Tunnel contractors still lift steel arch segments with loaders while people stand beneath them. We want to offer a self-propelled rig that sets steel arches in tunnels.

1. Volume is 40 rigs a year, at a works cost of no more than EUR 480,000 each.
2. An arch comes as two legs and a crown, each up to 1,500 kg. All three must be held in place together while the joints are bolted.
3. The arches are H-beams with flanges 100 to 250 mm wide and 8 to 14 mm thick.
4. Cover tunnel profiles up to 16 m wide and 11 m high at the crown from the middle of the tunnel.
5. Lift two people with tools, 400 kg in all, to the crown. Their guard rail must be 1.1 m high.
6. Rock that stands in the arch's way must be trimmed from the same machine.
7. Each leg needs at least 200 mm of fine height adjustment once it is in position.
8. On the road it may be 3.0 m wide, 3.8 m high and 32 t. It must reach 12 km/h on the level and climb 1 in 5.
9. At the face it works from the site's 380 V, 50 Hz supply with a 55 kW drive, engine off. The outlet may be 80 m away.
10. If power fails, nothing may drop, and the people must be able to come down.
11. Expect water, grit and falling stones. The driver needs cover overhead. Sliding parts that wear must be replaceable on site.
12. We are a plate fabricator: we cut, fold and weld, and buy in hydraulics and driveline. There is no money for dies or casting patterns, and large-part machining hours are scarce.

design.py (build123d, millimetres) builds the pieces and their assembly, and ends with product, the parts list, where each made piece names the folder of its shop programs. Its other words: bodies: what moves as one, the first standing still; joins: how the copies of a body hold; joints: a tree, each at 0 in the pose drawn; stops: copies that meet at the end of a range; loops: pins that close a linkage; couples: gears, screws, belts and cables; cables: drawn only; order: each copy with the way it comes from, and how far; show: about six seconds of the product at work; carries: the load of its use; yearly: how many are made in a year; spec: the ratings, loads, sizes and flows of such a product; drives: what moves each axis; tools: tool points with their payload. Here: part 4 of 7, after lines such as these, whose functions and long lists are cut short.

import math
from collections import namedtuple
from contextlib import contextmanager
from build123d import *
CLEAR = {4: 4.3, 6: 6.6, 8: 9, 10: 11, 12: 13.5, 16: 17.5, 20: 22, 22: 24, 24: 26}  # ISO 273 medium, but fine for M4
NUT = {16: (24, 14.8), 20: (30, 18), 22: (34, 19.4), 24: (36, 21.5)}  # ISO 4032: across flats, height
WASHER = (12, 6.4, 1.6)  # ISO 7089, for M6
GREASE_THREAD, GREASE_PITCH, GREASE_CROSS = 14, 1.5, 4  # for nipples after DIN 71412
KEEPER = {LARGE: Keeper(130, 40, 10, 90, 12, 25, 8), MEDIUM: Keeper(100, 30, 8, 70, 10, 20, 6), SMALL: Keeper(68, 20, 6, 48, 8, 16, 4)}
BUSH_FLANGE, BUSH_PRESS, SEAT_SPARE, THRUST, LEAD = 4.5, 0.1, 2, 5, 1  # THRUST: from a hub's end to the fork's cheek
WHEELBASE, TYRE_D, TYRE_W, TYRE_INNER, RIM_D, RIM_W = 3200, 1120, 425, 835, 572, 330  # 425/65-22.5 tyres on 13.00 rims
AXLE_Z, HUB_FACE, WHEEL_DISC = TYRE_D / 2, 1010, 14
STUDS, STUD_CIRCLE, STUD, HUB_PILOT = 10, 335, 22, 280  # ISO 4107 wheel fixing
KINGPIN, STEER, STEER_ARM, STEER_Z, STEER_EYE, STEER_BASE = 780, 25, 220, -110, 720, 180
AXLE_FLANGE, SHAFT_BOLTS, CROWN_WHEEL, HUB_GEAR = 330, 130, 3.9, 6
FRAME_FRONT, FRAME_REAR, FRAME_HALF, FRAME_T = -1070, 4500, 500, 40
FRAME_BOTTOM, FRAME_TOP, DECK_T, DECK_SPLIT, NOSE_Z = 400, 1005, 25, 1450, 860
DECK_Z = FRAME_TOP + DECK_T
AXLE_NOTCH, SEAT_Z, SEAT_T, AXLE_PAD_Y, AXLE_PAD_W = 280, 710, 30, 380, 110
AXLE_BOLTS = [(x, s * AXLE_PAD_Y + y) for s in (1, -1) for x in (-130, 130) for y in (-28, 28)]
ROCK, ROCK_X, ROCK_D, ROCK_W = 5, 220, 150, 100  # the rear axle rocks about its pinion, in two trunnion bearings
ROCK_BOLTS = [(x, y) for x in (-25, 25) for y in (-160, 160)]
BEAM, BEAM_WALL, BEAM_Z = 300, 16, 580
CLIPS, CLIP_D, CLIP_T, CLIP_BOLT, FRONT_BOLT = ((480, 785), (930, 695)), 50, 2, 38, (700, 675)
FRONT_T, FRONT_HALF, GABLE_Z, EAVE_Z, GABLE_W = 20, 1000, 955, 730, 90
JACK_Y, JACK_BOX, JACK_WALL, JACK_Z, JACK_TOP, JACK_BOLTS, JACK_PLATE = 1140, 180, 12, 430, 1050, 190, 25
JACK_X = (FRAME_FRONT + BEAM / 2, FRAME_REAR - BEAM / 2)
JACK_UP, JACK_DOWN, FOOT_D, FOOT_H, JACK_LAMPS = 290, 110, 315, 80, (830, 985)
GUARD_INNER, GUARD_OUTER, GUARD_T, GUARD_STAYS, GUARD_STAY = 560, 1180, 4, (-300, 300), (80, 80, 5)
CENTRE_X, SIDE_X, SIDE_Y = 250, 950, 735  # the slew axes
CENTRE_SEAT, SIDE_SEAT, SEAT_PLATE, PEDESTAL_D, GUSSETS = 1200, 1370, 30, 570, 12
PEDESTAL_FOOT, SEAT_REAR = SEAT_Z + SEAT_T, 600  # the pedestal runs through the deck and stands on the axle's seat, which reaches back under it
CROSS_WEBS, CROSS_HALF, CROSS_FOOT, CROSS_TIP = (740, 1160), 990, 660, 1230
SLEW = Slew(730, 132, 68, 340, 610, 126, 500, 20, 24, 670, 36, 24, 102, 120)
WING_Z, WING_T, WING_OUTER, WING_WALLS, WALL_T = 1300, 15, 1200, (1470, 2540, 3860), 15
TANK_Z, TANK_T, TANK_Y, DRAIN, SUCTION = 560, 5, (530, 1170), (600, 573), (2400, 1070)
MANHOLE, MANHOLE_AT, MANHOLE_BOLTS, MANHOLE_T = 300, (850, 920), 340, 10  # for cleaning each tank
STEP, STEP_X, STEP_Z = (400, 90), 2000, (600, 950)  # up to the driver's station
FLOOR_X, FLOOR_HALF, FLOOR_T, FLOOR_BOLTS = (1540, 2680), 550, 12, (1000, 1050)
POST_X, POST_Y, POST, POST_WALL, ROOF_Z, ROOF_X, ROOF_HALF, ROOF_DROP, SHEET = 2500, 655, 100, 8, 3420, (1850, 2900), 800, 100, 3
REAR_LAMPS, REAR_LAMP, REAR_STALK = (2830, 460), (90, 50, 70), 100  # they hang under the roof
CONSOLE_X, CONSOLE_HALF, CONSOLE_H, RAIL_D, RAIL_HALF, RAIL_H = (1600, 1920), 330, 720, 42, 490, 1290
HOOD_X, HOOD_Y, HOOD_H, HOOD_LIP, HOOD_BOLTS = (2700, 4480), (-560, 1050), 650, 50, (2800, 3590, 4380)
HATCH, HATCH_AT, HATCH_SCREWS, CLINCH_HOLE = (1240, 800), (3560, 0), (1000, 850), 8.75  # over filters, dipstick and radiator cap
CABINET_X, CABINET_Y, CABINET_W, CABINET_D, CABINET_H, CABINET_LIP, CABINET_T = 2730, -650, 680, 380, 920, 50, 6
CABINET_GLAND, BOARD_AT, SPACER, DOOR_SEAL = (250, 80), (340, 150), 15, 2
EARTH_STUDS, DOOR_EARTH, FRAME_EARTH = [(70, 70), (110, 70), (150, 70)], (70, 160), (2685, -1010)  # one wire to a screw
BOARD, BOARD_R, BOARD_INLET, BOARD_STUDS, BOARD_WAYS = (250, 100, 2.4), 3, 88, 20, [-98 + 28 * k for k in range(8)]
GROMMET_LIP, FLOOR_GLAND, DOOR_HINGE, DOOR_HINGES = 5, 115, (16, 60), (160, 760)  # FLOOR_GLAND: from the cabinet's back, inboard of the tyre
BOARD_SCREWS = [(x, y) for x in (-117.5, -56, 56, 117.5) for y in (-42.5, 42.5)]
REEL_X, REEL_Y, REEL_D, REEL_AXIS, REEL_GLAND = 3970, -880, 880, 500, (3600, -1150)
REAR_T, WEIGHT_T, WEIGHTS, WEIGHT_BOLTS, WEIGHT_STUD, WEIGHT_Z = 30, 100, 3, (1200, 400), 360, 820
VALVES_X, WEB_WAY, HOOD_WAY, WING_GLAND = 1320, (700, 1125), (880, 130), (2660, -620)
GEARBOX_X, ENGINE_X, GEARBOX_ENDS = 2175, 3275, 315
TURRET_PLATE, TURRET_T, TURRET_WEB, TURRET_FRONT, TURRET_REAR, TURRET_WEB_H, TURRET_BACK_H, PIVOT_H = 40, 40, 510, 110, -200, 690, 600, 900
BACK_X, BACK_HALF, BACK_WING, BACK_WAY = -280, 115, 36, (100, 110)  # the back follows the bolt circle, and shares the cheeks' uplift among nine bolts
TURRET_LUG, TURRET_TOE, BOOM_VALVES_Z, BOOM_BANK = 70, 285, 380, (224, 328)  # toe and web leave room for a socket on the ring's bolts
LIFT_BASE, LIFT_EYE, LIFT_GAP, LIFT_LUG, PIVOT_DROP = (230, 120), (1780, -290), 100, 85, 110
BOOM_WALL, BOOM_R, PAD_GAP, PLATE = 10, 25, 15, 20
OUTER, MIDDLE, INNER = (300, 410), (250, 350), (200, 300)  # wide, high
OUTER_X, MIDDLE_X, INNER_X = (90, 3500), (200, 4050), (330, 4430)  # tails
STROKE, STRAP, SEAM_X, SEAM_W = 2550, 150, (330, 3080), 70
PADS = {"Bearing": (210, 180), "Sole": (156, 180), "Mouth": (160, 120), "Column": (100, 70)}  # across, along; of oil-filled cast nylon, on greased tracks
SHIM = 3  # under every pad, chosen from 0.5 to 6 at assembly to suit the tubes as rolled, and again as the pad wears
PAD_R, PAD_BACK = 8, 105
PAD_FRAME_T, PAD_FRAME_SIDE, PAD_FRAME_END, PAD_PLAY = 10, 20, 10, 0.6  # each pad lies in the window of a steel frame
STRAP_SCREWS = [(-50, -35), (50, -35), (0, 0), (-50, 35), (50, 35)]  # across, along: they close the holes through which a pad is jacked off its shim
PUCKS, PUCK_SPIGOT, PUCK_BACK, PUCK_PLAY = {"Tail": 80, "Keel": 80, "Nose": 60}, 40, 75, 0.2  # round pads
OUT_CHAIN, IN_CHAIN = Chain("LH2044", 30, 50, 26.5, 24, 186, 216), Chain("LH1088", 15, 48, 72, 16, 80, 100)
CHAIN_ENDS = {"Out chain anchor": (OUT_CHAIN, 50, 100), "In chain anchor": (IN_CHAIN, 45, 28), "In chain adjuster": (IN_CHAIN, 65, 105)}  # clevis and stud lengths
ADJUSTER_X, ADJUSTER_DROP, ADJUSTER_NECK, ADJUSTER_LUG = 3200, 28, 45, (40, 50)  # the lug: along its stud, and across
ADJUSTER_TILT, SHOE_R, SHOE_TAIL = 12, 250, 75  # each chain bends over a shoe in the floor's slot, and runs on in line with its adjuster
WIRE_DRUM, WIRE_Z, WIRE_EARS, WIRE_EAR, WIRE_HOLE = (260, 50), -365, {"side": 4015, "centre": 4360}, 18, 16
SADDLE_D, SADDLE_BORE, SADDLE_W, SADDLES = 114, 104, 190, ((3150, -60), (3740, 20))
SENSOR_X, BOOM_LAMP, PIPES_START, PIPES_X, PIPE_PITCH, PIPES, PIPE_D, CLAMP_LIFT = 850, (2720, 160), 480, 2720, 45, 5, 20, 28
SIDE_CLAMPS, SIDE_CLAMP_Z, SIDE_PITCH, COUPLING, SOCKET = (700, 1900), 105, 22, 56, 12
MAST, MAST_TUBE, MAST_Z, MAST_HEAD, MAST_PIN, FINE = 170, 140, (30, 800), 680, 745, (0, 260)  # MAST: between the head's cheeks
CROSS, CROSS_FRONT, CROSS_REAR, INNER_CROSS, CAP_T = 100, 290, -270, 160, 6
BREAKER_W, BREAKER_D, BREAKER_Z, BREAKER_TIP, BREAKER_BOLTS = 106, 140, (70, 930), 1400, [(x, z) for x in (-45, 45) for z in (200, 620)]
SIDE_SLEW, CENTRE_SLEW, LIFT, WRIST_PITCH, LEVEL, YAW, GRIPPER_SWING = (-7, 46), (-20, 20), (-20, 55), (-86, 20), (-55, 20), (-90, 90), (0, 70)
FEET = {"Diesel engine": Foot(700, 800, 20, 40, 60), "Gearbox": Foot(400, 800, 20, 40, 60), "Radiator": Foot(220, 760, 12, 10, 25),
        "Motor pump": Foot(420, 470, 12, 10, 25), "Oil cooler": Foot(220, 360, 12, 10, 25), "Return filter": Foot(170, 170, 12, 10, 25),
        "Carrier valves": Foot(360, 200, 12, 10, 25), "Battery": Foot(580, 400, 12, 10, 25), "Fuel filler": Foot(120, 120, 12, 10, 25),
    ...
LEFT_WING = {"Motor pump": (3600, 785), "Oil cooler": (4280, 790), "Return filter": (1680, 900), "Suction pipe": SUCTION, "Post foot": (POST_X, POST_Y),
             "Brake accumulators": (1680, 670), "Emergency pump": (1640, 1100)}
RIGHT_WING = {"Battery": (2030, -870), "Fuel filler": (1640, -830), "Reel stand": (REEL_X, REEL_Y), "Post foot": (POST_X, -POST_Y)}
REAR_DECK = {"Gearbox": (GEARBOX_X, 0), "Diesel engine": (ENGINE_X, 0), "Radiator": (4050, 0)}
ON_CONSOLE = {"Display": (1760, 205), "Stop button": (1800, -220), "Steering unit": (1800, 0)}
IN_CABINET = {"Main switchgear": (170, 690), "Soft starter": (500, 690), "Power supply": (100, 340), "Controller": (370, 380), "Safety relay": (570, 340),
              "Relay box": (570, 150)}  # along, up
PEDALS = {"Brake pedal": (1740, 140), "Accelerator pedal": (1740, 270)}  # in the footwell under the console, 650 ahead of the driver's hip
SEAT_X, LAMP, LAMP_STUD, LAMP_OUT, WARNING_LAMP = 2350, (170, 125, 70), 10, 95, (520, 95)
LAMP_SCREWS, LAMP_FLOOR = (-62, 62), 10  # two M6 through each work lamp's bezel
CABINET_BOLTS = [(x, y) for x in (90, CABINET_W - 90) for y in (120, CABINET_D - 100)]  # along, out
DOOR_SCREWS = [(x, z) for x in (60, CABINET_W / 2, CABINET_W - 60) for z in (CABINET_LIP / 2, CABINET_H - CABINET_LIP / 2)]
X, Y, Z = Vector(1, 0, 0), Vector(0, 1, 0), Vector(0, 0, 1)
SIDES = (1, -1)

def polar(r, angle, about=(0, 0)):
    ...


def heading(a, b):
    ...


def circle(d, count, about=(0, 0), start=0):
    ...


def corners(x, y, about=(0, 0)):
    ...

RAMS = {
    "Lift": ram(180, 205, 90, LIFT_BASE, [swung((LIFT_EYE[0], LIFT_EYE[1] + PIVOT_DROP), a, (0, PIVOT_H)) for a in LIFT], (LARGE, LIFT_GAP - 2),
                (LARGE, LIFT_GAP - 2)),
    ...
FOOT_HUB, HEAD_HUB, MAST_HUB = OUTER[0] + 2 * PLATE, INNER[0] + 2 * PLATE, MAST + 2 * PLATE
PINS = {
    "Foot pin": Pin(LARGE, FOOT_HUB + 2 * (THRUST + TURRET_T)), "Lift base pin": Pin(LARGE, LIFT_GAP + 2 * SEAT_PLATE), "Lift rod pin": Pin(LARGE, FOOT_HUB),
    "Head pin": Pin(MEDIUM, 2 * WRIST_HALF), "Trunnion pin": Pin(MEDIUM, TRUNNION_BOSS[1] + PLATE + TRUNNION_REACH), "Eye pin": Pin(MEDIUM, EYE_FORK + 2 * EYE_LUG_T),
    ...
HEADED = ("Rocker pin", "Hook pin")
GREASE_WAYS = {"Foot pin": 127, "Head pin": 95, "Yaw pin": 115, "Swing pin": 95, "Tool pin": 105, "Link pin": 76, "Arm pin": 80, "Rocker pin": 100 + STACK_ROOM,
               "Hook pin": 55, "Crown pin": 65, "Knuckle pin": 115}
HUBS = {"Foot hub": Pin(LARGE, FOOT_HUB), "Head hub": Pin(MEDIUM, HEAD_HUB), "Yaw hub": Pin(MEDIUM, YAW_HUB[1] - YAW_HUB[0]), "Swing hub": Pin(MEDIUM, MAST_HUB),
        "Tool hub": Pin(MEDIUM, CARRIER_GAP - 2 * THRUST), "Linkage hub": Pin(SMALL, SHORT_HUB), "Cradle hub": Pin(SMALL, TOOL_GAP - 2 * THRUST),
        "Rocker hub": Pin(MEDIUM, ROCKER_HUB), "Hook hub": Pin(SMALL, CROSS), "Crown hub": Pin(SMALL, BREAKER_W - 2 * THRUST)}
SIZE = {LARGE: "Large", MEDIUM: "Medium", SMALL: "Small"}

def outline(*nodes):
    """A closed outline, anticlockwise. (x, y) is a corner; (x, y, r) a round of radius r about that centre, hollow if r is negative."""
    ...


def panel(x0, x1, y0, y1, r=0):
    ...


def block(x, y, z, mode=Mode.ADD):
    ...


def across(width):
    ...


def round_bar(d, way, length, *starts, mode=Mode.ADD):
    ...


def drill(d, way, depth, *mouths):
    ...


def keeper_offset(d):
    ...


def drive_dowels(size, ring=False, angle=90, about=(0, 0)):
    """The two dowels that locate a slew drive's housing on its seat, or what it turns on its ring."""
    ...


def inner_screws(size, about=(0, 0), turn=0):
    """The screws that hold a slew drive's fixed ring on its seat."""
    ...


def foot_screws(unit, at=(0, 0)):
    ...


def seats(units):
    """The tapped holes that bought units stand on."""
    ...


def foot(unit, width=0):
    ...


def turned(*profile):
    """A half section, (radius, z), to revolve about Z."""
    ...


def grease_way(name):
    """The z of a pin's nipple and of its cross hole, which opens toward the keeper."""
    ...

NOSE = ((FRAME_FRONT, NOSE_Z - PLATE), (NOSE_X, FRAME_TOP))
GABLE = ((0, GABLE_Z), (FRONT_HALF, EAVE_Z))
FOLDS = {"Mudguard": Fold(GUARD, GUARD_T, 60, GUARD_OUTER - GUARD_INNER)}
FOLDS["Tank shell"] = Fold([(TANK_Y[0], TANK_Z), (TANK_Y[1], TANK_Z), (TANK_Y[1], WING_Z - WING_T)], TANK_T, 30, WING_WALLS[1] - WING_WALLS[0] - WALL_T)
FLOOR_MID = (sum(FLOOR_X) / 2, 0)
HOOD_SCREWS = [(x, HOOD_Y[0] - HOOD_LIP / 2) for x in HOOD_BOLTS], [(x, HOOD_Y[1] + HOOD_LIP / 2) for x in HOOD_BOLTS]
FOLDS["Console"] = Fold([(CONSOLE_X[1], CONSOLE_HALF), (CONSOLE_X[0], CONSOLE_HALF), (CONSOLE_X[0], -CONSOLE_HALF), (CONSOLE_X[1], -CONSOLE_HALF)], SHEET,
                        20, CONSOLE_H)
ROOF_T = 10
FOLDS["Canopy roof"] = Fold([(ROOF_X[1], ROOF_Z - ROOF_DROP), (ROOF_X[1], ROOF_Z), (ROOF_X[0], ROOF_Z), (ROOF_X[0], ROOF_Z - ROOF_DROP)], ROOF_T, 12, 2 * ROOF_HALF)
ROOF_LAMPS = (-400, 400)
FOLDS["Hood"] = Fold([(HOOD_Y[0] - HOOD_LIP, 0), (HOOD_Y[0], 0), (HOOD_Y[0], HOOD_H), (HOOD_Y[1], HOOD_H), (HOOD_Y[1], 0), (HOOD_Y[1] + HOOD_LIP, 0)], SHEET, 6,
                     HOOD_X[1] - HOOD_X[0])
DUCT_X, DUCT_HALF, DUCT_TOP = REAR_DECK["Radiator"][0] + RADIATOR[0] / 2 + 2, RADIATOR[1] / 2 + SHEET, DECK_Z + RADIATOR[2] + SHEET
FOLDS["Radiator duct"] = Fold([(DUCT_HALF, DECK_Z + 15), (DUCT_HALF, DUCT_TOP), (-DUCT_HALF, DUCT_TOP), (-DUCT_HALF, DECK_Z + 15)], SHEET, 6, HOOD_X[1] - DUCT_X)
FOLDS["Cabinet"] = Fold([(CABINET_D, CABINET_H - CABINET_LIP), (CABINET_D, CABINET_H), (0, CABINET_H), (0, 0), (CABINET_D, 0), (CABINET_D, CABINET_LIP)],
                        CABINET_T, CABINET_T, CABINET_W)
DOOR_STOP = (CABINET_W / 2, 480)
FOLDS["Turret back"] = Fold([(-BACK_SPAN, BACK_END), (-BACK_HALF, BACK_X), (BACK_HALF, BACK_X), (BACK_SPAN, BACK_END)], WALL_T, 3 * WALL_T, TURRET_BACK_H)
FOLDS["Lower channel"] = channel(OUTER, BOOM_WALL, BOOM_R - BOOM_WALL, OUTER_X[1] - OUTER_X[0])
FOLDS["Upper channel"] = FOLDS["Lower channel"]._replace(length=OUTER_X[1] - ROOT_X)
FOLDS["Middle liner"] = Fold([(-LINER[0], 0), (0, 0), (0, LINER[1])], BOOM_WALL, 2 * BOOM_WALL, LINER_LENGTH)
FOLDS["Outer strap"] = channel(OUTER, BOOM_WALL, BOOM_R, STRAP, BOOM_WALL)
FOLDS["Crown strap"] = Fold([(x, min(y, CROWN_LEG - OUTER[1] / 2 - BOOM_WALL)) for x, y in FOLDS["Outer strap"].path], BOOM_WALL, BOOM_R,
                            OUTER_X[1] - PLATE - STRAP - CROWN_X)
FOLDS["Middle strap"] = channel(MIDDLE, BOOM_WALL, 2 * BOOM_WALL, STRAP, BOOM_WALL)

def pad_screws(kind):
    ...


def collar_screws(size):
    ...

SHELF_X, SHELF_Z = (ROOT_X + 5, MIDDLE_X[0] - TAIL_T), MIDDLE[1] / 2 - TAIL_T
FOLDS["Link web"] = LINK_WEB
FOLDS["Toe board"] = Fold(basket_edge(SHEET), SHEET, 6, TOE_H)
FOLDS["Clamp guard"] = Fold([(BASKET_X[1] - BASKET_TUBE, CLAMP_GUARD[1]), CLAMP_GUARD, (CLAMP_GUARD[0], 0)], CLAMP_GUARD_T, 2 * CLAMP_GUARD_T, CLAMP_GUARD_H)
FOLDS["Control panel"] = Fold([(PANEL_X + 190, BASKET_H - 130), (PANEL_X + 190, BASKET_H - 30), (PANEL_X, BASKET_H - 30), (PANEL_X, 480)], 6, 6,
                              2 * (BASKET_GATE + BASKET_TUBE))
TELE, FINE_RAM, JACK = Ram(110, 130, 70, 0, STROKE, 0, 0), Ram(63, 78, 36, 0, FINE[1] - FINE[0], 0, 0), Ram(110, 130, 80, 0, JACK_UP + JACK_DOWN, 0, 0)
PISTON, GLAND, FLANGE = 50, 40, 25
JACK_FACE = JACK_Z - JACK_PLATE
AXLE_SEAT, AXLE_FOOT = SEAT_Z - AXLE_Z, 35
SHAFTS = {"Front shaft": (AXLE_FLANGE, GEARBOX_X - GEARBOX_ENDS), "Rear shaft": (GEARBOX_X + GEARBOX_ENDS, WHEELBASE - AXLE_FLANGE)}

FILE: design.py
# ---------------------------------------------------------------- bought: valves, electrics and tools
def make_valve_bank(unit, sections, high):
    size = FEET[unit]
    wide, long = BOOM_BANK if unit == "Boom valves" else (size.x - 3 * size.thread, size.y - size.thread)
    spools = [(k + 0.5) * long / sections - long / 2 for k in range(sections)]
    with BuildPart() as bank:
        foot(unit, max(wide, size.x + 3 * size.thread))
        block(across(wide), across(long), (0, high))
        round_bar(min(36, 0.7 * long / sections), Z, 45, *[(s * wide / 4, y, high) for s in SIDES for y in spools])  # solenoids
        if unit == "Boom valves":  # hand levers
            round_bar(10, Z, 65, *[(0, y, high) for y in spools])
            round_bar(24, Z, 25, *[(0, y, high + 65) for y in spools])
    return bank.part


CASES = {"Display": (60, 140), "Soft starter": (220, 230), "Main switchgear": (260, 180), "Controller": (200, 60), "Power supply": (140, 130),
         "Safety relay": (90, 110), "Relay box": (90, 80),
         "Boom module": (150, 75), "Length sensor": (240, 120), "Inclinometer": (55, 35), "Gripper valves": (120, 70), "Basket controls": (220, 120)}  # wide, high


def socket(unit):
    wide, high = CASES[unit]
    return 0 if FEET[unit].x else wide / 2 - 10, FEET[unit].y / 2 - 2 * FEET[unit].thread, high / 2 + 5


def make_case(unit):
    """A sealed unit on its foot, with a keyed socket at one side."""
    size, (wide, high) = FEET[unit], CASES[unit]
    long = size.y - 4 * size.thread
    with BuildPart() as case:
        foot(unit, max(wide, size.x + 3 * size.thread))
        extrude(panel(*across(wide), *across(long), 8), high)
        round_bar(18, Y, SOCKET, socket(unit))
    return case.part


def make_length_sensor():
    with BuildPart() as sensor:
        add(make_case("Length sensor"))
        round_bar(WIRE_DRUM[0], Z, WIRE_DRUM[1], (0, 0, CASES["Length sensor"][1]))  # the wire's sprung drum
    return sensor.part


def make_stop_button():
    with BuildPart() as button:
        foot("Stop button", 70)
        extrude(panel(*across(70), *across(70), 8), 55)
        revolve(turned((0, 55), (12, 55), (12, 70), (22, 70), (20, 84), (0, 88)), Axis.Z)
    return button.part


def make_isolator_handle():  # its shaft reaches the breaker, and locks the door while that is on
    with BuildPart() as handle:
        foot("Isolator handle", 70)
        round_bar(66, Z, 22, (0, 0, 0))
        extrude(panel(-20, 75, *across(18), 6), 48)
        round_bar(12, -Z, CABINET_D + WASHER[2] - CASES["Main switchgear"][1], (0, 0, 0))
    return handle.part


def make_clamp(unit, pitch):
    with BuildPart() as clamp:
        foot(unit, 32)
        block(across(32), across(PIPES * pitch), (0, 45))
        drill(PIPE_D, X, 32, *[(-16, (k - PIPES // 2) * pitch, CLAMP_LIFT) for k in range(PIPES)])
    return clamp.part


def make_chain_end(name):
    """A leaf chain's clevis, with its threaded stud along z."""
    chain, fork, stud = CHAIN_ENDS[name]
    with BuildPart() as end:
        block(across(chain.lane - 1), across(max(chain.high + 4, chain.thread + 4)), (-fork, 0))
        round_bar(chain.thread, Z, stud, (0, 0, 0))
    return end.part


def make_grease_nipple():
    with BuildPart() as nipple:
        with BuildSketch():
            RegularPolygon(8.5, 6, major_radius=False)
        extrude(amount=4)
        revolve(turned((0, -10), (GREASE_THREAD / 2, -10), (GREASE_THREAD / 2, 0), (2.5, 4), (2.5, 7), (3.25, 9), (2, 11), (0, 11)), Axis.Z)
    return nipple.part


def make_lamp():
    wide, high, deep = LAMP
    with BuildPart() as lamp:
        extrude(panel(*across(wide), *across(high), 12), deep)
        extrude(Pos(0, 0, deep) * panel(*across(wide - 60), *across(high - 60), 8), -4, mode=Mode.SUBTRACT)
        with Locations(*[(x, 0, deep) for x in LAMP_SCREWS]):
            CounterBoreHole(CLEAR[6] / 2, 5.5, deep - LAMP_FLOOR)
    return lamp.part


def make_lamp_lens():
    with BuildPart() as lens:
        extrude(Pos(0, 0, LAMP[2] - 4) * panel(*across(LAMP[0] - 60), *across(LAMP[1] - 60), 8), 5)
    return lens.part


def make_rear_lamp():
    wide, deep, high = REAR_LAMP
    with BuildPart() as lamp:
        revolve(turned((0, -ROOF_T), (LAMP_STUD / 2, -ROOF_T), (LAMP_STUD / 2, 0), (15, 0), (15, REAR_STALK), (0, REAR_STALK)), Axis.Z)
        extrude(Plane.XZ * panel(*across(wide), REAR_STALK, REAR_STALK + high, 10), deep / 2, both=True)
    return lamp.part


def make_warning_lamp():
    with BuildPart() as lamp:
        revolve(turned((0, -12), (LAMP_STUD / 2, -12), (LAMP_STUD / 2, 0), (38, 0), (38, 25), (34, 25), (20, 60, 12), (0, 72)), Axis.Z)
    return lamp.part


def make_seat():
    with BuildPart() as seat:
        foot("Seat")
        block(across(300), across(300), (0, 330))
        extrude(Plane.XZ * outline((-200, 380, 50), (220, 380, 50), (290, 900, 45), (130, 480, -40)), 240, both=True)
    return seat.part


def make_steering_unit():
    with BuildPart() as unit:
        foot("Steering unit")
        round_bar(90, Z, 110, (0, 0, 0))
        round_bar(40, Z, 230, (0, 0, 0))
        round_bar(20, X, 340, (-170, 0, 215))
        revolve(turned(*circle(30, 6, (175, 215))), Axis.Z)
    return unit.part


def make_breaker():
    low, high = BREAKER_Z
    with BuildPart() as breaker:
        extrude(Pos(0, 0, low) * panel(*across(BREAKER_D), *across(BREAKER_W), 8), high - low)
        revolve(turned((0, high), (22.5, high), (22.5, BREAKER_TIP - 90), (4, BREAKER_TIP), (0, BREAKER_TIP)), Axis.Z)  # moil point
        round_bar(30, X, 25, *[(BREAKER_D / 2, s * 28, 330) for s in SIDES])  # half-inch ports
        drill(CLEAR[16], Y, BREAKER_W, *[(x, -BREAKER_W / 2, z) for x, z in BREAKER_BOLTS])
    return breaker.part


# ---------------------------------------------------------------- where each copy goes, what holds it, and in which order
PLACES, BODIES, JOINS, JOINTS, LOOPS, STOPS, COUPLES, DRIVES, ORDER, LINKS, UNITS = {}, {"carrier": []}, [], [], [], [], [], [], [[]], {}, {}
HAND, NEAR, FAR, HOIST = 150, 600, 2500, 8000  # how far a piece is carried in
BAR = 25  # N/mm2, the pump's pressure


def listed(vector):
    return [round(v, 12) for v in vector]


def step(names, way, travel, *further):
    """further: the moves that follow, from its place outward, if one straight move doesn't free it."""
    first = way.normalized()
    ORDER[-1].append({"put": names} | ({"path": [listed(move) for move in (first * travel, *further)]} if further else {"from": listed(first), "travel": travel}))


@contextmanager
def built_aside(name, way, travel=HOIST, *further):
    ORDER.append([])
    yield
    steps = ORDER.pop()
    ORDER[-1].append({"group": name, "steps": steps})
    step(["@" + name], way, travel, *further)


def join(how, name, *others):
    JOINS.extend([name, other, how] for other in others)


class Link:
    """The axes of one link of the rig. Left-handed axes give the mirror image."""

    def __init__(self, body, origin, x, y, z):
        self.body, self.origin, self.x, self.y, self.z = body, Vector(origin), x, y, z
        LINKS.setdefault(body, self)

    def way(self, v):
        x, y, z = Vector(v)
        return self.x * x + self.y * y + self.z * z

    def point(self, p):
        return self.origin + self.way(p)

    def local(self, v):
        return Vector(v.dot(self.x), v.dot(self.y), v.dot(self.z))

    def at(self, p=(0, 0, 0), body=None, x=X, y=Y, z=Z):
        return Link(body or self.body, self.point(p), self.way(x), self.way(y), self.way(z))

    def own(self, place):
        """The axes of a piece that lies at place."""
        plane = Plane(place)
        return Link(self.body, plane.origin, plane.x_dir, plane.y_dir, plane.z_dir)

    # Places. A plate lies about its middle plane; a piece that stands along its z is symmetric in x.
    def flat(self, at, x, y):
        return Location(Plane(self.point(at), self.way(x), self.way(x).cross(self.way(y))))

    def axial(self, at, z, y=None):
        y = y or (X if abs(z.X) < 0.9 else Z)
        return Location(Plane(self.point(at), self.way(y).cross(self.way(z)), self.way(z)))

    def side(self, y, x=0, z=0):
        return self.flat((x, y, z), X, Z)

    def deck(self, z, x=0, y=0):
        return self.flat((x, y, z), X, Y)

    def cross(self, x, y=0, z=0, hand=1):
        return self.flat((x, y, z), Y * hand, Z)

    def slant(self, line, offset, hand=1):
        """A strip along a line of the side view, offset to the line's left."""
        angle = heading(*line)
        x, z = polar(offset, angle + 90, line[0])
        return self.flat((x, 0, z), upright(angle), Y * hand)

    # Assembly
    def copy(self, piece, place):
        PLACES.setdefault(piece, []).append(place)
        name = f"{piece}-{len(PLACES[piece])}"
        BODIES.setdefault(self.body, []).append(name)
        return name

    def put(self, piece, place, way, travel=FAR, *further, weld=(), press=()):
        name = self.copy(piece, place)
        step([name], self.way(way), travel, *map(self.way, further))
        join("weld", name, *weld)  # MAG fillet welds
        join("press", name, *press)
        return name

    def screws(self, piece, spots, out, travel=HAND, *further):
        step([self.copy(piece, self.axial(spot, out)) for spot in spots], self.way(out), travel, *map(self.way, further))

    def pin(self, name, at, out, toward):
        """A pin and its keeper; at is on the face that carries the keeper."""
        d, grip = PINS[name]
        size, across_it, way = KEEPER[d], out.cross(toward), -out if name in HEADED else out
        self.put(name, self.axial(at, out, toward), way, grip + HAND)
        if name in GREASE_WAYS:
            self.screws("Grease nipple", [Vector(at) + out * grease_way(name)[0]], way, 30)
        middle = Vector(at) + toward * keeper_offset(d)
        self.put(f"{SIZE[d]} keeper", self.flat(middle + out * size.t / 2, toward, across_it), toward, *((15, out * 300) if name == "Lift base pin" else (size.width,)))
        self.screws(f"Bolt M{size.thread}x{size.screw}", [middle + out * size.t + across_it * (s * size.span / 2) for s in SIDES], out, 2 * size.screw)

    def side_pin(self, name, at, toward=90, hand=1):
        self.pin(name, (at[0], hand * PINS[name].grip / 2, at[1]), Y * hand, upright(toward))

    def hub(self, name, at, axis, *plates):
        return self.put(name, self.axial(at, axis), axis, NEAR, weld=plates)

    def bushes(self, hub, at, axis):
        d, length = HUBS[hub.rpartition("-")[0]]
        for s in SIDES:
            self.put(f"{SIZE[d]} bush", self.axial(Vector(at) + axis * (s * length / 2), axis * s), axis * s, HAND, press=[hub])

    def mount(self, unit, at, out=Z, y=Y, travel=FAR, reach=HAND, *further):
        place = self.axial(at, out, y)
        name = self.put(unit, place, out, travel, *further)
        UNITS[name] = self.own(place)
        UNITS[name].fasten(unit, reach)
        return name

    def fasten(self, unit, reach=HAND, *further):
        size = FEET[unit]
        self.screws(f"Bolt M{size.thread}x{size.screw}", [(x, y, size.t) for x, y in foot_screws(unit)], Z, reach, *further)

    def earth(self, at, out):
        """An earth wire's own screw, on a spot that is kept free of paint."""
        self.screws("Washer M6", [at], out, 30)
        self.screws("Cap screw M6x8", [Vector(at) + out * WASHER[2]], out, 30)

    def lamp(self, at, out):
        place = self.axial(at, out, Z)
        step([self.copy("Work lamp", place), self.copy("Lamp lens", place)], self.way(out), HAND)
        self.own(place).screws("Cap screw M6x20", [(x, 0, LAMP_FLOOR) for x in LAMP_SCREWS], Z)

    def dowels(self, seat, spots, out):
        for spot in spots:
            self.put("Dowel", self.axial(spot, out), out, 30, press=[seat])

    def sleeves(self, name, seats, axis, length):
        """A bush pressed in from each side; seats: what takes it on that side."""
        for s, seat in zip(SIDES, seats):
            self.put(name, self.axial(axis * (s * length / 2), axis * s), axis * s, HAND, press=[seat])

    def pad(self, kind, at, out, along=X):
        """A wear pad on its shim, which lies on the wall at that point."""
        self.put("Tail shim" if kind == "Keel" else f"{kind} shim", self.axial(at + out * SHIM / 2, out, along), out, HAND)
        self.put(f"{kind} pad", self.axial(at + out * SHIM, out, along), out, HAND)

    # Axes
    def hinge(self, name, body, at, a, b, angle=0, limits=None):
        """The link that turns on this one at that point, from a toward b; it is drawn turned by angle."""
        axis = Axis((0, 0, 0), a.cross(b))
        JOINTS.append({"name": name, "type": "hinge", "on": self.body, "moves": body, "at": listed(self.point(at)), "axis": listed(self.way(a).cross(self.way(b)))})
        if limits:
            JOINTS[-1]["range"] = [round(limit - angle, 3) for limit in limits]
        return self.at(at, body, *(v.rotate(axis, angle) for v in (X, Y, Z)))

    def slide(self, name, body, at, way, limits):
        JOINTS.append({"name": name, "type": "slide", "on": self.body, "moves": body, "at": listed(self.point(at)), "axis": listed(self.way(way)),
                       "range": list(limits)})
        return self.at(body=body)

    def loop(self, other, at, axis):
        LOOPS.append({"between": [self.body, other.body], "at": listed(self.point(at)), "axis": listed(self.way(axis))})

    def cylinder(self, kind, name, base, moved, eye, valve):
        """A cylinder from base, on this link, to eye on the moved one; its holding valve looks toward valve. Gives barrel and rod."""
        size, start, reach = RAMS[kind], self.point(base), moved.point(eye) - self.point(base)
        along = reach.normalized()
        up = (self.way(valve) - along * self.way(valve).dot(along)).normalized()
        fixed, out = Link(self.body, start, up.cross(along), up, along), reach.length - size.closed
        barrel = fixed.hinge(f"{name} barrel", f"{name} barrel", (0, 0, 0), Y, Z)
        rod = barrel.slide(f"{name} rod", f"{name} rod", (0, 0, size.closed / 2), Z, (round(-out, 2), round(size.stroke - out, 2)))
        rod.loop(moved, (0, 0, reach.length), X)
        return [barrel.copy(f"{kind} barrel", barrel.axial((0, 0, 0), Z, Y)), rod.copy(f"{kind} rod", rod.axial((0, 0, out), Z, Y))]


def upright(angle):
    x, z = polar(1, angle)
    return Vector(x, 0, z)


def level(angle):
    return Vector(*polar(1, angle))


def in_side(point, y=0):
    return point[0], y, point[1]


def push(size, pressure=BAR):
    return math.pi / 4 * size.bore**2 * pressure


def drive(joint, by, rated, speed, relief=1.2):
    """Holding valves and self-locking worms are the brakes; the port reliefs open a fifth over the pump's pressure, but for the telescopes'."""
    DRIVES.append({"joint": joint, "by": by, "rated": round(rated), "peak": round(relief * rated), "speed": speed, "brake": True})


def ram_drive(joint, kind, by, limits, speed):
    """A cylinder's moment changes with its lever, and is less when it pulls; listed is its push times its mean lever, stroke over angle"""
    drive(joint, by, push(RAMS[kind]) * RAMS[kind].stroke / math.radians(limits[1] - limits[0]) / 1000, speed)


def stroke_ends(joint, limits, by):
    STOPS.extend({"joint": joint, "at": limit, "between": by} for limit in limits)


def weld_frame(c):
    y = FRAME_HALF - FRAME_T / 2
    first = c.put("Frame side", c.side(y), Y)
    walls = [c.put("Bulkhead", c.cross(x), -Y, weld=[first]) for x in CROSS_WEBS]
    sides = [first, c.put("Frame side", c.side(-y), -Y, weld=walls)]
    for seat, x in (("Axle seat", 0), ("Trunnion seat", WHEELBASE)):
        c.put(seat, c.deck(SEAT_Z + SEAT_T / 2, x), -Z, weld=sides)
    for s, side in zip(SIDES, sides):
        c.put("Frame flange", c.deck(FRAME_BOTTOM - DECK_T / 2, y=s * y), -Z, weld=[side])
    beams = []
    for x, way in zip(JACK_X, (-X, X)):
        beams.append(c.put("Outrigger beam", c.axial((x, 0, BEAM_Z), Y), way, weld=sides))
        for s in SIDES:
            end = c.put("Beam end", c.side(s * (JACK_Y - JACK_BOX / 2 - WALL_T / 2), x, BEAM_Z), Y * s, weld=beams[-1:])
            housing = c.put("Jack housing", c.axial((x, s * JACK_Y, JACK_Z), Z, way), Y * s, weld=[end])
            c.put("Jack flange", c.deck(JACK_Z - JACK_PLATE / 2, x, s * JACK_Y), -Z, weld=[housing])
            c.put("Jack cap", c.flat((x, s * JACK_Y, JACK_TOP + WALL_T / 2), X, Y * s), Z, weld=[housing])
    for s in SIDES:
        c.put("Tow lug", c.side(s * FRAME_HALF, JACK_X[0], JACK_Z), -Z, weld=beams[:1])
    tube = c.put("Pedestal", c.deck(PEDESTAL_FOOT, CENTRE_X), Z, weld=["Axle seat-1"])
    deck = c.put("Front deck", c.deck(FRAME_TOP + DECK_T / 2), Z, weld=[*sides, tube])
    c.put("Rear deck", c.deck(FRAME_TOP + DECK_T / 2), Z, weld=sides)
    c.put("Nose plate", c.slant(NOSE, PLATE / 2), Z, weld=sides)
    front = c.put("Front plate", c.cross(FRAME_FRONT - FRONT_T / 2), -X, weld=beams[:1])
    for s in SIDES:
        angle = heading(*GABLE)
        (y0, z0), (dy, dz) = polar(WALL_T / 2, angle + 90, GABLE[0]), polar(1, angle)
        c.put("Gable strip", c.flat((FRAME_FRONT - GABLE_W / 2, s * y0, z0), Vector(0, s * dy, dz), X), -X, weld=[front])
    ribs = [c.put("Pedestal rib", c.flat((*polar(PEDESTAL_D / 2, a, (CENTRE_X, 0)), DECK_Z), level(a), Z), Z, weld=[tube, deck]) for a in range(0, 360, 360 // GUSSETS)]
    c.put("Pedestal flange", c.deck(CENTRE_SEAT - SEAT_PLATE / 2, CENTRE_X), Z, weld=[tube, *ribs])
    webs = [c.put("Cross web", c.cross(x), Z, weld=[deck, *sides]) for x in CROSS_WEBS]
    for s in SIDES:
        c.put("Cross end", c.side(s * (CROSS_HALF - DECK_T / 2)), Y * s, weld=webs)
    c.put("Cross deck", c.deck(SIDE_SEAT - SEAT_PLATE / 2), Z, weld=webs)
    for s, side in zip(SIDES, sides):
        stays = [c.put("Guard stay", c.axial((x, s * FRAME_HALF, FRAME_TOP - 65), Y * s), Y * s, weld=[side]) for x in GUARD_STAYS]
        wall = c.put("Guard wall", c.side(s * (GUARD_INNER - GUARD_T / 2)), Y * s, weld=stays)
        guard = c.put("Mudguard", c.side(max(s * GUARD_INNER, s * GUARD_OUTER)), Y * s, weld=[wall])
        c.put("Guard skirt", c.side(s * (GUARD_OUTER + GUARD_T / 2)), Y * s, weld=[guard])
        walls = [c.put("Tank front" if x == WING_WALLS[0] else "Tank wall", c.cross(x, hand=s), Y * s, weld=[side]) for x in WING_WALLS]
        inside = c.put("Tank back", c.side(s * (TANK_Y[0] - TANK_T / 2)), Y * s, weld=walls[:2])
        shell = c.put("Tank shell", c.cross(WING_WALLS[s < 0] + s * WALL_T / 2, hand=s), Y * s, weld=[inside, *walls[:2]])
        c.put("Tank baffle", c.cross(STEP_X, hand=s), Z, weld=[inside, shell])
        for z in STEP_Z if s > 0 else ():
            c.put("Step", c.deck(z, STEP_X, TANK_Y[1]), Y, weld=[shell])
        c.put("Left wing" if s > 0 else "Right wing", c.deck(WING_Z - WING_T / 2), Z, weld=[*walls, shell, inside])
    c.put("Rear plate", c.cross(FRAME_REAR + REAR_T / 2), X, weld=[*sides, beams[1]])


def fit_running_gear(c, driveline):
    def wheel(link, name, at, out):
        turning = link.hinge(f"{name} wheel", f"{name} wheel", at, X, Z)
        return turning.own(turning.axial((0, 0, 0), out))

    def axle(beam, end, x, way):
        shafts = beam.hinge(f"{end.lower()} half shafts", f"{end.lower()} half shafts", (x, 0, AXLE_Z), X, Z)
        place = c.flat((x, 0, AXLE_Z), X * way, Y * way)
        parts = [beam.copy(f"{end} axle", place), driveline.copy(f"{end} pinion", place), shafts.copy(f"{end} half shafts", shafts.axial((0, 0, 0), Y * way))]
        COUPLES.append({"follows": shafts.body, "drive": "travel", "ratio": 1 / CROWN_WHEEL, "between": [parts[2], parts[1]], "unit": True})
        return parts

    def geared(turning, end, unit):
        unit.append(turning.copy(f"{end} hub", turning.deck(0)))
        COUPLES.append({"follows": turning.body, "drive": f"{end.lower()} half shafts", "ratio": 1 / HUB_GEAR, "between": [unit[-1], unit[2]], "unit": True})

    c.dowels("Axle seat-1", [(0, s * AXLE_PAD_Y, SEAT_Z) for s in SIDES], -Z)
    c.dowels("Trunnion seat-1", [(WHEELBASE + s * ROCK_X, 0, SEAT_Z) for s in SIDES], -Z)
    wheels, unit, knuckles = [], axle(c, "Front", 0, 1), []
    for s, side in zip(SIDES, ("left", "right")):
        knuckle = c.hinge("steering" if s > 0 else "right kingpin", f"{side} knuckle", (0, s * KINGPIN, AXLE_Z), X, Y, 0,
                          (-STEER, STEER) if s > 0 else (-STEER - 10, STEER + 10))
        unit.append(knuckle.copy("Steering knuckle", knuckle.axial((0, 0, 0), Z, Y * s)))
        wheels.append(wheel(knuckle, f"front {side}", (0, s * (HUB_FACE - KINGPIN), 0), Y * s))
        geared(wheels[-1], "Front", unit)
        knuckles.append(knuckle)
    tie = knuckles[0].hinge("tie rod", "tie rod", (STEER_ARM, STEER_EYE - KINGPIN, STEER_Z), X, Y)
    tie.loop(knuckles[1], (0, -2 * STEER_EYE, 0), Z)
    steering = c.cylinder("Steering", "steering", (-STEER_ARM, STEER_BASE, AXLE_Z + STEER_Z), knuckles[0], (-STEER_ARM, STEER_EYE - KINGPIN, STEER_Z), -X)
    ram_drive("steering", "Steering", steering, (-STEER, STEER), 15)
    step([*unit, tie.copy("Tie rod", tie.deck(0, y=-STEER_EYE)), *steering], c.way(-Z), FAR)
    c.hinge("axle rock", "rear axle", (WHEELBASE, 0, AXLE_Z), Y, Z, 0, (-ROCK, ROCK))
    JOINTS[-1]["holds_by"] = "load"  # it follows the tunnel's floor
    beam = c.at(body="rear axle")
    unit = axle(beam, "Rear", WHEELBASE, -1)
    stroke_ends("axle rock", (-ROCK, ROCK), [unit[0], "Trunnion seat-1"])
    for s, side in zip(SIDES, ("left", "right")):
        wheels.append(wheel(beam, f"rear {side}", (WHEELBASE, s * HUB_FACE, AXLE_Z), Y * s))
        geared(wheels[-1], "Rear", unit)
    step([*unit, *(c.copy("Trunnion bearing", c.deck(AXLE_Z, WHEELBASE + s * ROCK_X)) for s in SIDES)], c.way(-Z), FAR)
    for spots in (AXLE_BOLTS, [(WHEELBASE + s * ROCK_X + x, y) for s in SIDES for x, y in ROCK_BOLTS]):
        c.screws("Bolt M20x60", [(*spot, SEAT_Z - AXLE_FOOT) for spot in spots], -Z, NEAR)
    for w in wheels:
        step([w.copy("Rim", w.deck(0)), w.copy("Tyre", w.deck(TYRE_INNER + TYRE_W / 2 - HUB_FACE))], w.z, NEAR)
        w.screws("Wheel nut", [(*spot, WHEEL_DISC) for spot in circle(STUD_CIRCLE, STUDS)], Z, NEAR)
    for x, end, way in zip(JACK_X, ("front", "rear"), (-X, X)):
        for s, side in zip(SIDES, ("left", "right")):
            name, face = f"{end} {side} jack", (x, s * JACK_Y, JACK_FACE)
            leg = c.slide(name, name, face, -Z, (-JACK_UP, JACK_DOWN))
            pair = [c.copy("Jack barrel", c.axial(face, -Z)), leg.copy("Jack rod", c.axial(face, -Z))]
            step(pair, c.way(-Z), FAR)
            c.screws("Bolt M20x45", [(*spot, JACK_FACE - FLANGE) for spot in corners(JACK_BOLTS, JACK_BOLTS, face)], -Z)
            leg.put("Jack foot", c.deck(0, *face[:2]), -Z, HAND)
            drive(name, pair, push(JACK), 50)
            stroke_ends(name, (-JACK_UP, JACK_DOWN), pair)
            for z in JACK_LAMPS:
                c.lamp(Vector(x, s * JACK_Y, z) + way * JACK_BOX / 2, way)
    face = FRAME_FRONT - FRONT_T
    c.screws("Bolt M16x16", [(face, s * FRONT_BOLT[0], FRONT_BOLT[1]) for s in SIDES], -X)
    c.screws("Hose clip", [(face, s * y, z) for s in SIDES for y, z in CLIPS], -X)
    c.screws("Bolt M8x16", [(face - CLIP_T, s * y, z - CLIP_BOLT) for s in SIDES for y, z in CLIPS], -X)


def fit_power(c, driveline):
    pack = [c.copy(unit, c.deck(DECK_Z, *REAR_DECK[unit])) for unit in ("Gearbox", "Diesel engine")] + [driveline.copy("Gearbox output", c.deck(AXLE_Z, GEARBOX_X))]
    step(pack, Z, FAR)
    drive("travel", pack[::2], 2400, 10000)  # 500 N m through a first gear of 4.8; 15 km/h in top gear
    for unit in ("Gearbox", "Diesel engine"):
        c.at((*REAR_DECK[unit], DECK_Z)).fasten(unit)
    c.mount("Carrier valves", (VALVES_X, 0, DECK_Z), Z, X, 20, 280, X * 140, Z * FAR)
    c.mount("Radiator", (*REAR_DECK["Radiator"], DECK_Z))
    for shaft, ends in SHAFTS.items():
        driveline.put(shaft, c.axial((ends[0], 0, AXLE_Z), X), -Z)
        for x, out in ((ends[0] + 13, X), (ends[1] - 13, -X)):
            for s in SIDES:
                driveline.screws("Bolt M12x30", [(x, y, z) for y, z in circle(SHAFT_BOLTS, 4, (0, AXLE_Z), 45) if y * s > 0], out, 40, Y * s * 60, Z * -NEAR)
    for unit, at in [*LEFT_WING.items(), *RIGHT_WING.items()]:
        if unit not in ("Post foot", "Reel stand"):
            c.mount(unit, (*at, WING_Z))
    for x, way in zip(WING_WALLS, (-X, X)):
        for s in SIDES:
            c.screws("Drain plug", [(x + way.X * WALL_T / 2, s * DRAIN[0], DRAIN[1])], way, 40, Y * s * HAND, Z * -NEAR)
    for s in SIDES:
        cover = c.own(c.axial((WING_WALLS[0] - WALL_T / 2, s * MANHOLE_AT[0], MANHOLE_AT[1]), -X))
        cover.put("Tank cover", cover.deck(0), Z, 30, cover.local(c.y * (s * NEAR)))
        cover.screws("Bolt M10x25", [(*spot, MANHOLE_T) for spot in circle(MANHOLE_BOLTS, 8)], Z, 60)
    c.screws("Wing grommet", [(*spot, WING_Z - WING_T / 2) for spot in (WING_GLAND, REEL_GLAND)], Z)
    c.earth((*FRAME_EARTH, WING_Z), Z)
    stand = c.at((REEL_X, REEL_Y, WING_Z))
    drum = stand.hinge("reel", "reel drum", (0, 0, REEL_AXIS), X, Z)
    pair = [c.copy("Reel stand", stand.deck(0)), drum.copy("Reel drum", drum.axial((0, 0, 0), Y))]
    step(pair, Z, FAR)
    stand.fasten("Reel stand")
    drive("reel", pair, 400, 120)
    with built_aside("hood", Z, FAR):
        hood = c.put("Hood", c.cross(HOOD_X[0], z=WING_Z), Z)
        ends = [c.put("Hood end", c.cross(x + way.X * SHEET / 2, z=WING_Z), way, weld=[hood]) for x, way in zip(HOOD_X, (-X, X))]
        c.put("Radiator duct", c.cross(DUCT_X), -Z, weld=ends[1:])
        for spot in corners(*HATCH_SCREWS, HATCH_AT):
            c.put("Clinch nut M6", c.axial((*spot, WING_Z + HOOD_H), -Z), -Z, HAND, press=[hood])
    c.screws("Bolt M10x16", [(*spot, WING_Z + SHEET) for spot in sum(HOOD_SCREWS, [])], Z)
    c.put("Hood hatch", c.deck(WING_Z + HOOD_H + 1.5 * SHEET, *HATCH_AT), Z, NEAR)
    c.screws("Bolt M6x12", [(*spot, WING_Z + HOOD_H + 2 * SHEET) for spot in corners(*HATCH_SCREWS, HATCH_AT)], Z)
    box, t = c.at((CABINET_X + CABINET_W, CABINET_Y, WING_Z), x=-Y, y=Z, z=-X), FOLDS["Cabinet"].t
    LINKS["cabinet"] = box
    inside = CABINET_D + WASHER[2]
    hinges = [box.axial((inside + t / 2, up, -t - DOOR_HINGE[0] / 2), Y, Z) for up in DOOR_HINGES]  # the door swings on these once its screws are out
    with built_aside("cabinet", Z, FAR):
        shell = box.put("Cabinet", box.deck(0), Y)
        ends = [box.put("Cabinet end", box.deck(z), way, weld=[shell]) for z, way in ((-t / 2, -Z), (CABINET_W + t / 2, Z))]
        for place in hinges:
            box.put("Door hinge pin", place * Rot(0, 0, 90), -Z, HAND, weld=ends[:1])
    box.screws("Bolt M10x16", [(y, t, x) for x, y in CABINET_BOLTS], Y)
    for gland, z, way, end in zip(("Supply gland", "End gland"), (-t / 2, CABINET_W + t / 2), (Z, -Z), ends):
        box.put(gland, box.deck(z, *CABINET_GLAND), way, 20, X * NEAR, press=[end])
    box.put("Floor gland", box.flat((FLOOR_GLAND, (t - WING_T) / 2, CABINET_W / 2), X, Z), Y, HAND, X * NEAR, press=[shell])
    for unit, (along, up) in IN_CABINET.items():
        box.mount(unit, (t, up, along), X, Y, NEAR, NEAR)
    for stud in EARTH_STUDS:
        box.earth((t, *stud), X)
    board = UNITS["Distribution board-1"] = box.own(box.axial((t + SPACER, BOARD_AT[1], BOARD_AT[0]), X, Y))
    board.screws("Spacer", [(*spot, -SPACER) for spot in BOARD_SCREWS], Z, NEAR)
    board.put("Distribution board", board.deck(0), Z, NEAR)
    board.screws("Cap screw M4x8", [(*spot, BOARD[2]) for spot in BOARD_SCREWS], Z, NEAR)
    box.screws("Washer M6", [(CABINET_D, z, x) for x, z in DOOR_SCREWS], X)
    with built_aside("cabinet door", box.y, 25, box.x * NEAR):
        door = box.put("Cabinet door", box.flat((inside + t / 2, 0, 0), Z, Y), X)
        for place in hinges:
            box.put("Door hinge eye", place, -Z, HAND, weld=[door])
        join("glue", door, box.put("Door seal", box.flat((inside - DOOR_SEAL, 0, 0), Z, Y), -X, HAND))
        box.earth((inside, *DOOR_EARTH[::-1]), -X)
    ORDER[-1][-1]["turn"] = {"at": listed(hinges[0].position), "axis": listed(box.z.cross(box.x)), "angle": 45}  # it is hung half open
    box.screws("Bolt M6x16", [(inside + t, z, x) for x, z in DOOR_SCREWS], X)
    box.mount("Stop button", (inside + t, DOOR_STOP[1], DOOR_STOP[0]), X, Y)
    box.mount("Isolator handle", (inside + t, *IN_CABINET["Main switchgear"][::-1]), X, Y)
    studs = corners(*WEIGHT_BOLTS, (0, WEIGHT_Z + 160))
    c.screws("Stud M24x360", [(FRAME_REAR + WEIGHT_STUD, *spot) for spot in studs], X)
    for k in range(WEIGHTS):
        c.put("Counterweight", c.cross(FRAME_REAR + REAR_T + (k + 0.5) * WEIGHT_T), X)
    c.screws("Nut M24", [(FRAME_REAR + REAR_T + WEIGHTS * WEIGHT_T, *spot) for spot in studs], X)

def fit_station(c):
    floor_z = WING_Z + FLOOR_T
    with built_aside("driver's station", Z, FAR):
        floor = c.put("Cab floor", c.deck(WING_Z + FLOOR_T / 2), Z)
        console = c.put("Console", c.deck(floor_z), Z, weld=[floor])
        c.put("Console top", c.deck(floor_z + CONSOLE_H + 4), Z, weld=[console])
        screen = c.put("Guard screen", c.cross(FLOOR_X[0] + 35, z=floor_z), Z, weld=[floor])
        c.put("Guard rail", c.cross(FLOOR_X[0] + 35, z=floor_z), Z, weld=[floor, screen])
    c.screws("Bolt M12x25", [(*spot, floor_z) for spot in corners(*FLOOR_BOLTS, FLOOR_MID)], Z)
    for unit, at in PEDALS.items():
        pedal, out = c.at((*at, floor_z)), (X * (CONSOLE_X[1] - CONSOLE_X[0]), Z * FAR)  # out of the footwell
        UNITS[pedal.put(unit, pedal.deck(0), Z, 30, *out)] = pedal
        pedal.fasten(unit, 2 * HAND, *out)
    c.mount("Seat", (SEAT_X, 0, floor_z))
    for unit, at in ON_CONSOLE.items():
        c.mount(unit, (*at, floor_z + CONSOLE_H + 8))
    t = FEET["Post foot"].t
    with built_aside("canopy", Z, FAR):
        roof = c.put("Canopy roof", c.side(ROOF_HALF), Z)
        for s in SIDES:
            post = c.put("Canopy post", c.deck(WING_Z + t, POST_X, s * POST_Y), -Z, weld=[roof])
            c.put("Canopy rib", c.side(s * (POST_Y + POST / 2 + 5)), -Z, weld=[roof, post])
            c.put("Post foot", c.deck(WING_Z + t / 2, POST_X, s * POST_Y), -Z, weld=[post])
    for s in SIDES:
        c.at((POST_X, s * POST_Y, WING_Z)).fasten("Post foot")
    for y in ROOF_LAMPS:
        c.lamp((ROOF_X[0], y, ROOF_Z - 65), -X)
    c.screws("Rear lamp", [(REAR_LAMPS[0], s * REAR_LAMPS[1], ROOF_Z - ROOF_T) for s in SIDES], -Z)


def fit_slew_drive(link, seat, turning, size, pieces, worm, joint, rated, speed):
    """link and turning have their origins on the axis, at the drive's seat. The plates under and over the drive are faced after welding."""
    place = link.axial((0, 0, 0), Z, worm)
    link.own(place).dowels(seat, drive_dowels(size), Z)
    pair = [link.copy(pieces[0], place), turning.copy(pieces[1], turning.axial((0, 0, 0), Z, Y))]
    step(pair, link.z, *((15, link.x * FAR) if pieces[1] == "Centre slew ring" else (FAR,)))  # the centre one slides in under the cross deck
    UNITS[pair[0]] = link.own(place)
    UNITS[pair[0]].screws(pieces[2], [(*spot, size.grip) for spot in inner_screws(size)], Z)
    drive(joint, pair, rated, speed)


def fit_turret(side, base, pose, worm):
    slewing = base.hinge(f"{side} slew", f"{side} turret", (0, 0, 0), X, -Y, pose.slew, CENTRE_SLEW if side == "centre" else SIDE_SLEW)
    seat, gear = ("Pedestal flange-1", "Centre slew ring") if side == "centre" else ("Cross deck-1", "Slew ring")
    fit_slew_drive(base, seat, slewing, SLEW, ("Slew housing", gear, "Cap screw M24x130"), worm, f"{side} slew", 34000, 4)
    t = LINKS[slewing.body] = slewing.at((0, 0, SLEW.high + TURRET_PLATE))
    with built_aside(t.body, Z, FAR):
        plate = t.put("Turret base", t.deck(-TURRET_PLATE / 2), Z)
        cheeks = [t.put("Turret cheek", t.side(s * (FOOT_HUB / 2 + THRUST + TURRET_T / 2)), Z, weld=[plate]) for s in SIDES]
        web = t.put("Turret web", t.cross(TURRET_FRONT + TURRET_T / 2), X, weld=[plate, *cheeks])
        t.put("Turret back", t.axial((0, 0, 0), Z), -X, weld=[plate, *cheeks])
        for s in SIDES:
            t.put("Turret lug", t.side(s * (LIFT_GAP + SEAT_PLATE) / 2), X, weld=[plate, web])
        t.dowels(plate, [(*spot, -TURRET_PLATE) for spot in drive_dowels(SLEW, ring=True)], -Z)
    t.screws("Bolt M24x80", [(*spot, 0) for spot in circle(SLEW.outer, SLEW.outer_count)], Z)
    t.mount("Boom valves", (BACK_X, 0, BOOM_VALVES_Z), -X, Z, HAND)
    return t


FACES = (Y, -Y, Z, -Z)


Tail = namedtuple("Tail", "size x kind framed pucks")  # the pads that bear the load lie in welded frames, on the faces named; the others are round
MIDDLE_TAIL = Tail(MIDDLE, SHELF_X[0] + PADS["Bearing"][1] / 2 + PAD_FRAME_END, "Bearing", [Z], MIDDLE_X[0] + PUCK_BACK)
INNER_TAIL = Tail(INNER, INNER_X[0] + PADS["Sole"][1] / 2 + PAD_FRAME_END, "Sole", [Z], INNER_X[0] + PUCK_BACK)
MAST_TAIL = Tail((MAST_TUBE, MAST_TUBE), MAST_Z[0] + PADS["Column"][1] / 2 + PAD_FRAME_END, "Column", FACES, None)


def weld_pad_frames(link, tube, tail):
    for way in tail.framed:
        link.put(f"{tail.kind} frame", link.axial(X * tail.x + way * (tail.size[way.Z != 0] + PAD_FRAME_T) / 2, way, X), way, HAND, weld=[tube])


def fit_tail_pads(link, tail):
    """The next tube shuts them all in."""
    for way in FACES:
        kind, x = (tail.kind, tail.x) if way in tail.framed else ("Keel" if tail is MIDDLE_TAIL and way == -Z else "Tail", tail.pucks)
        link.pad(kind, X * x + way * tail.size[way.Z != 0] / 2, way)


def fit_mouth_pads(link, kinds, size, x):
    """Each pad slides into the mouth with its shim and frame, which is screwed through tube and strap; it comes out so too, with the sections nested."""
    for way in FACES:
        kind, wall = kinds[way.Z != 0], X * x + way * (size[way.Z != 0] / 2 - BOOM_WALL)
        further = [way * 30, Z * NEAR] if way == Y else []
        with built_aside(f"{link.body} pad {FACES.index(way) + 1}", link.x, PAD_BACK + PADS[kind][1] / 2 + 15, *map(link.way, further)):
            link.put(f"{kind} frame", link.axial(wall - way * PAD_FRAME_T / 2, -way, X), way, HAND)
            link.pad(kind, wall, -way)
        link.screws("Bolt M10x30", [wall + way * 2 * BOOM_WALL + X.cross(way) * (s * pad_screws(kind) / 2) for s in SIDES], way, 60)


def fit_nuts(link, chain, face, way):
    """Nut and lock nut on a chain's stud, behind the plate that holds it."""
    for k in (0, 1):
        link.screws(f"Nut M{chain.thread}", [face + way * (k * NUT[chain.thread][1])], way, 70)


def fit_adjuster(link, at):
    """The chains that draw in end in a stud with a nut before the lug and two behind it; these take up the slack of all four."""
    stud, half = link.at(at, x=upright(-ADJUSTER_TILT), z=upright(90 - ADJUSTER_TILT)), ADJUSTER_LUG[0] / 2
    name, free = f"{link.body} chain adjuster {len(PLACES.get('In chain adjuster', ())) % 2 + 1}", CHAIN_ENDS["In chain adjuster"][2] - ADJUSTER_NECK + half + 2
    with built_aside(name, -stud.x, free, stud.z * -HAND):
        stud.put("In chain adjuster", stud.axial(X * -ADJUSTER_NECK, X, Z), -X, HAND)
        stud.screws(f"Nut M{IN_CHAIN.thread}", [X * -(half + NUT[IN_CHAIN.thread][1])], X)
    fit_nuts(stud, IN_CHAIN, X * half, X)


def weld_mouth(link, name, tubes, size, mouth):
    straps = [link.put(f"{name} strap", link.axial((mouth - PLATE - STRAP, 0, 0), X, Z * s), -Z * s, NEAR, weld=[tube]) for s, tube in zip(SIDES, tubes)]
    link.put(f"{name} collar", link.cross(mouth - PLATE / 2), X, NEAR, weld=straps)
    link.screws("Bolt M8x16", [(mouth, *spot) for spot in collar_screws(size)], X)
    for s in SIDES:
        link.screws("Bolt M10x16", [(mouth - PAD_BACK + along, y, s * (size[1] / 2 + BOOM_WALL)) for y, along in STRAP_SCREWS], Z * s)


def weld_saddle(link, tube, at, half):
    saddle = link.put("Hose saddle", link.axial(in_side(at, half), Y), Y, NEAR, weld=[tube])
    link.put("Saddle disc", link.side(half + SADDLE_W + CAP_T / 2, *at), Y, NEAR, weld=[saddle])
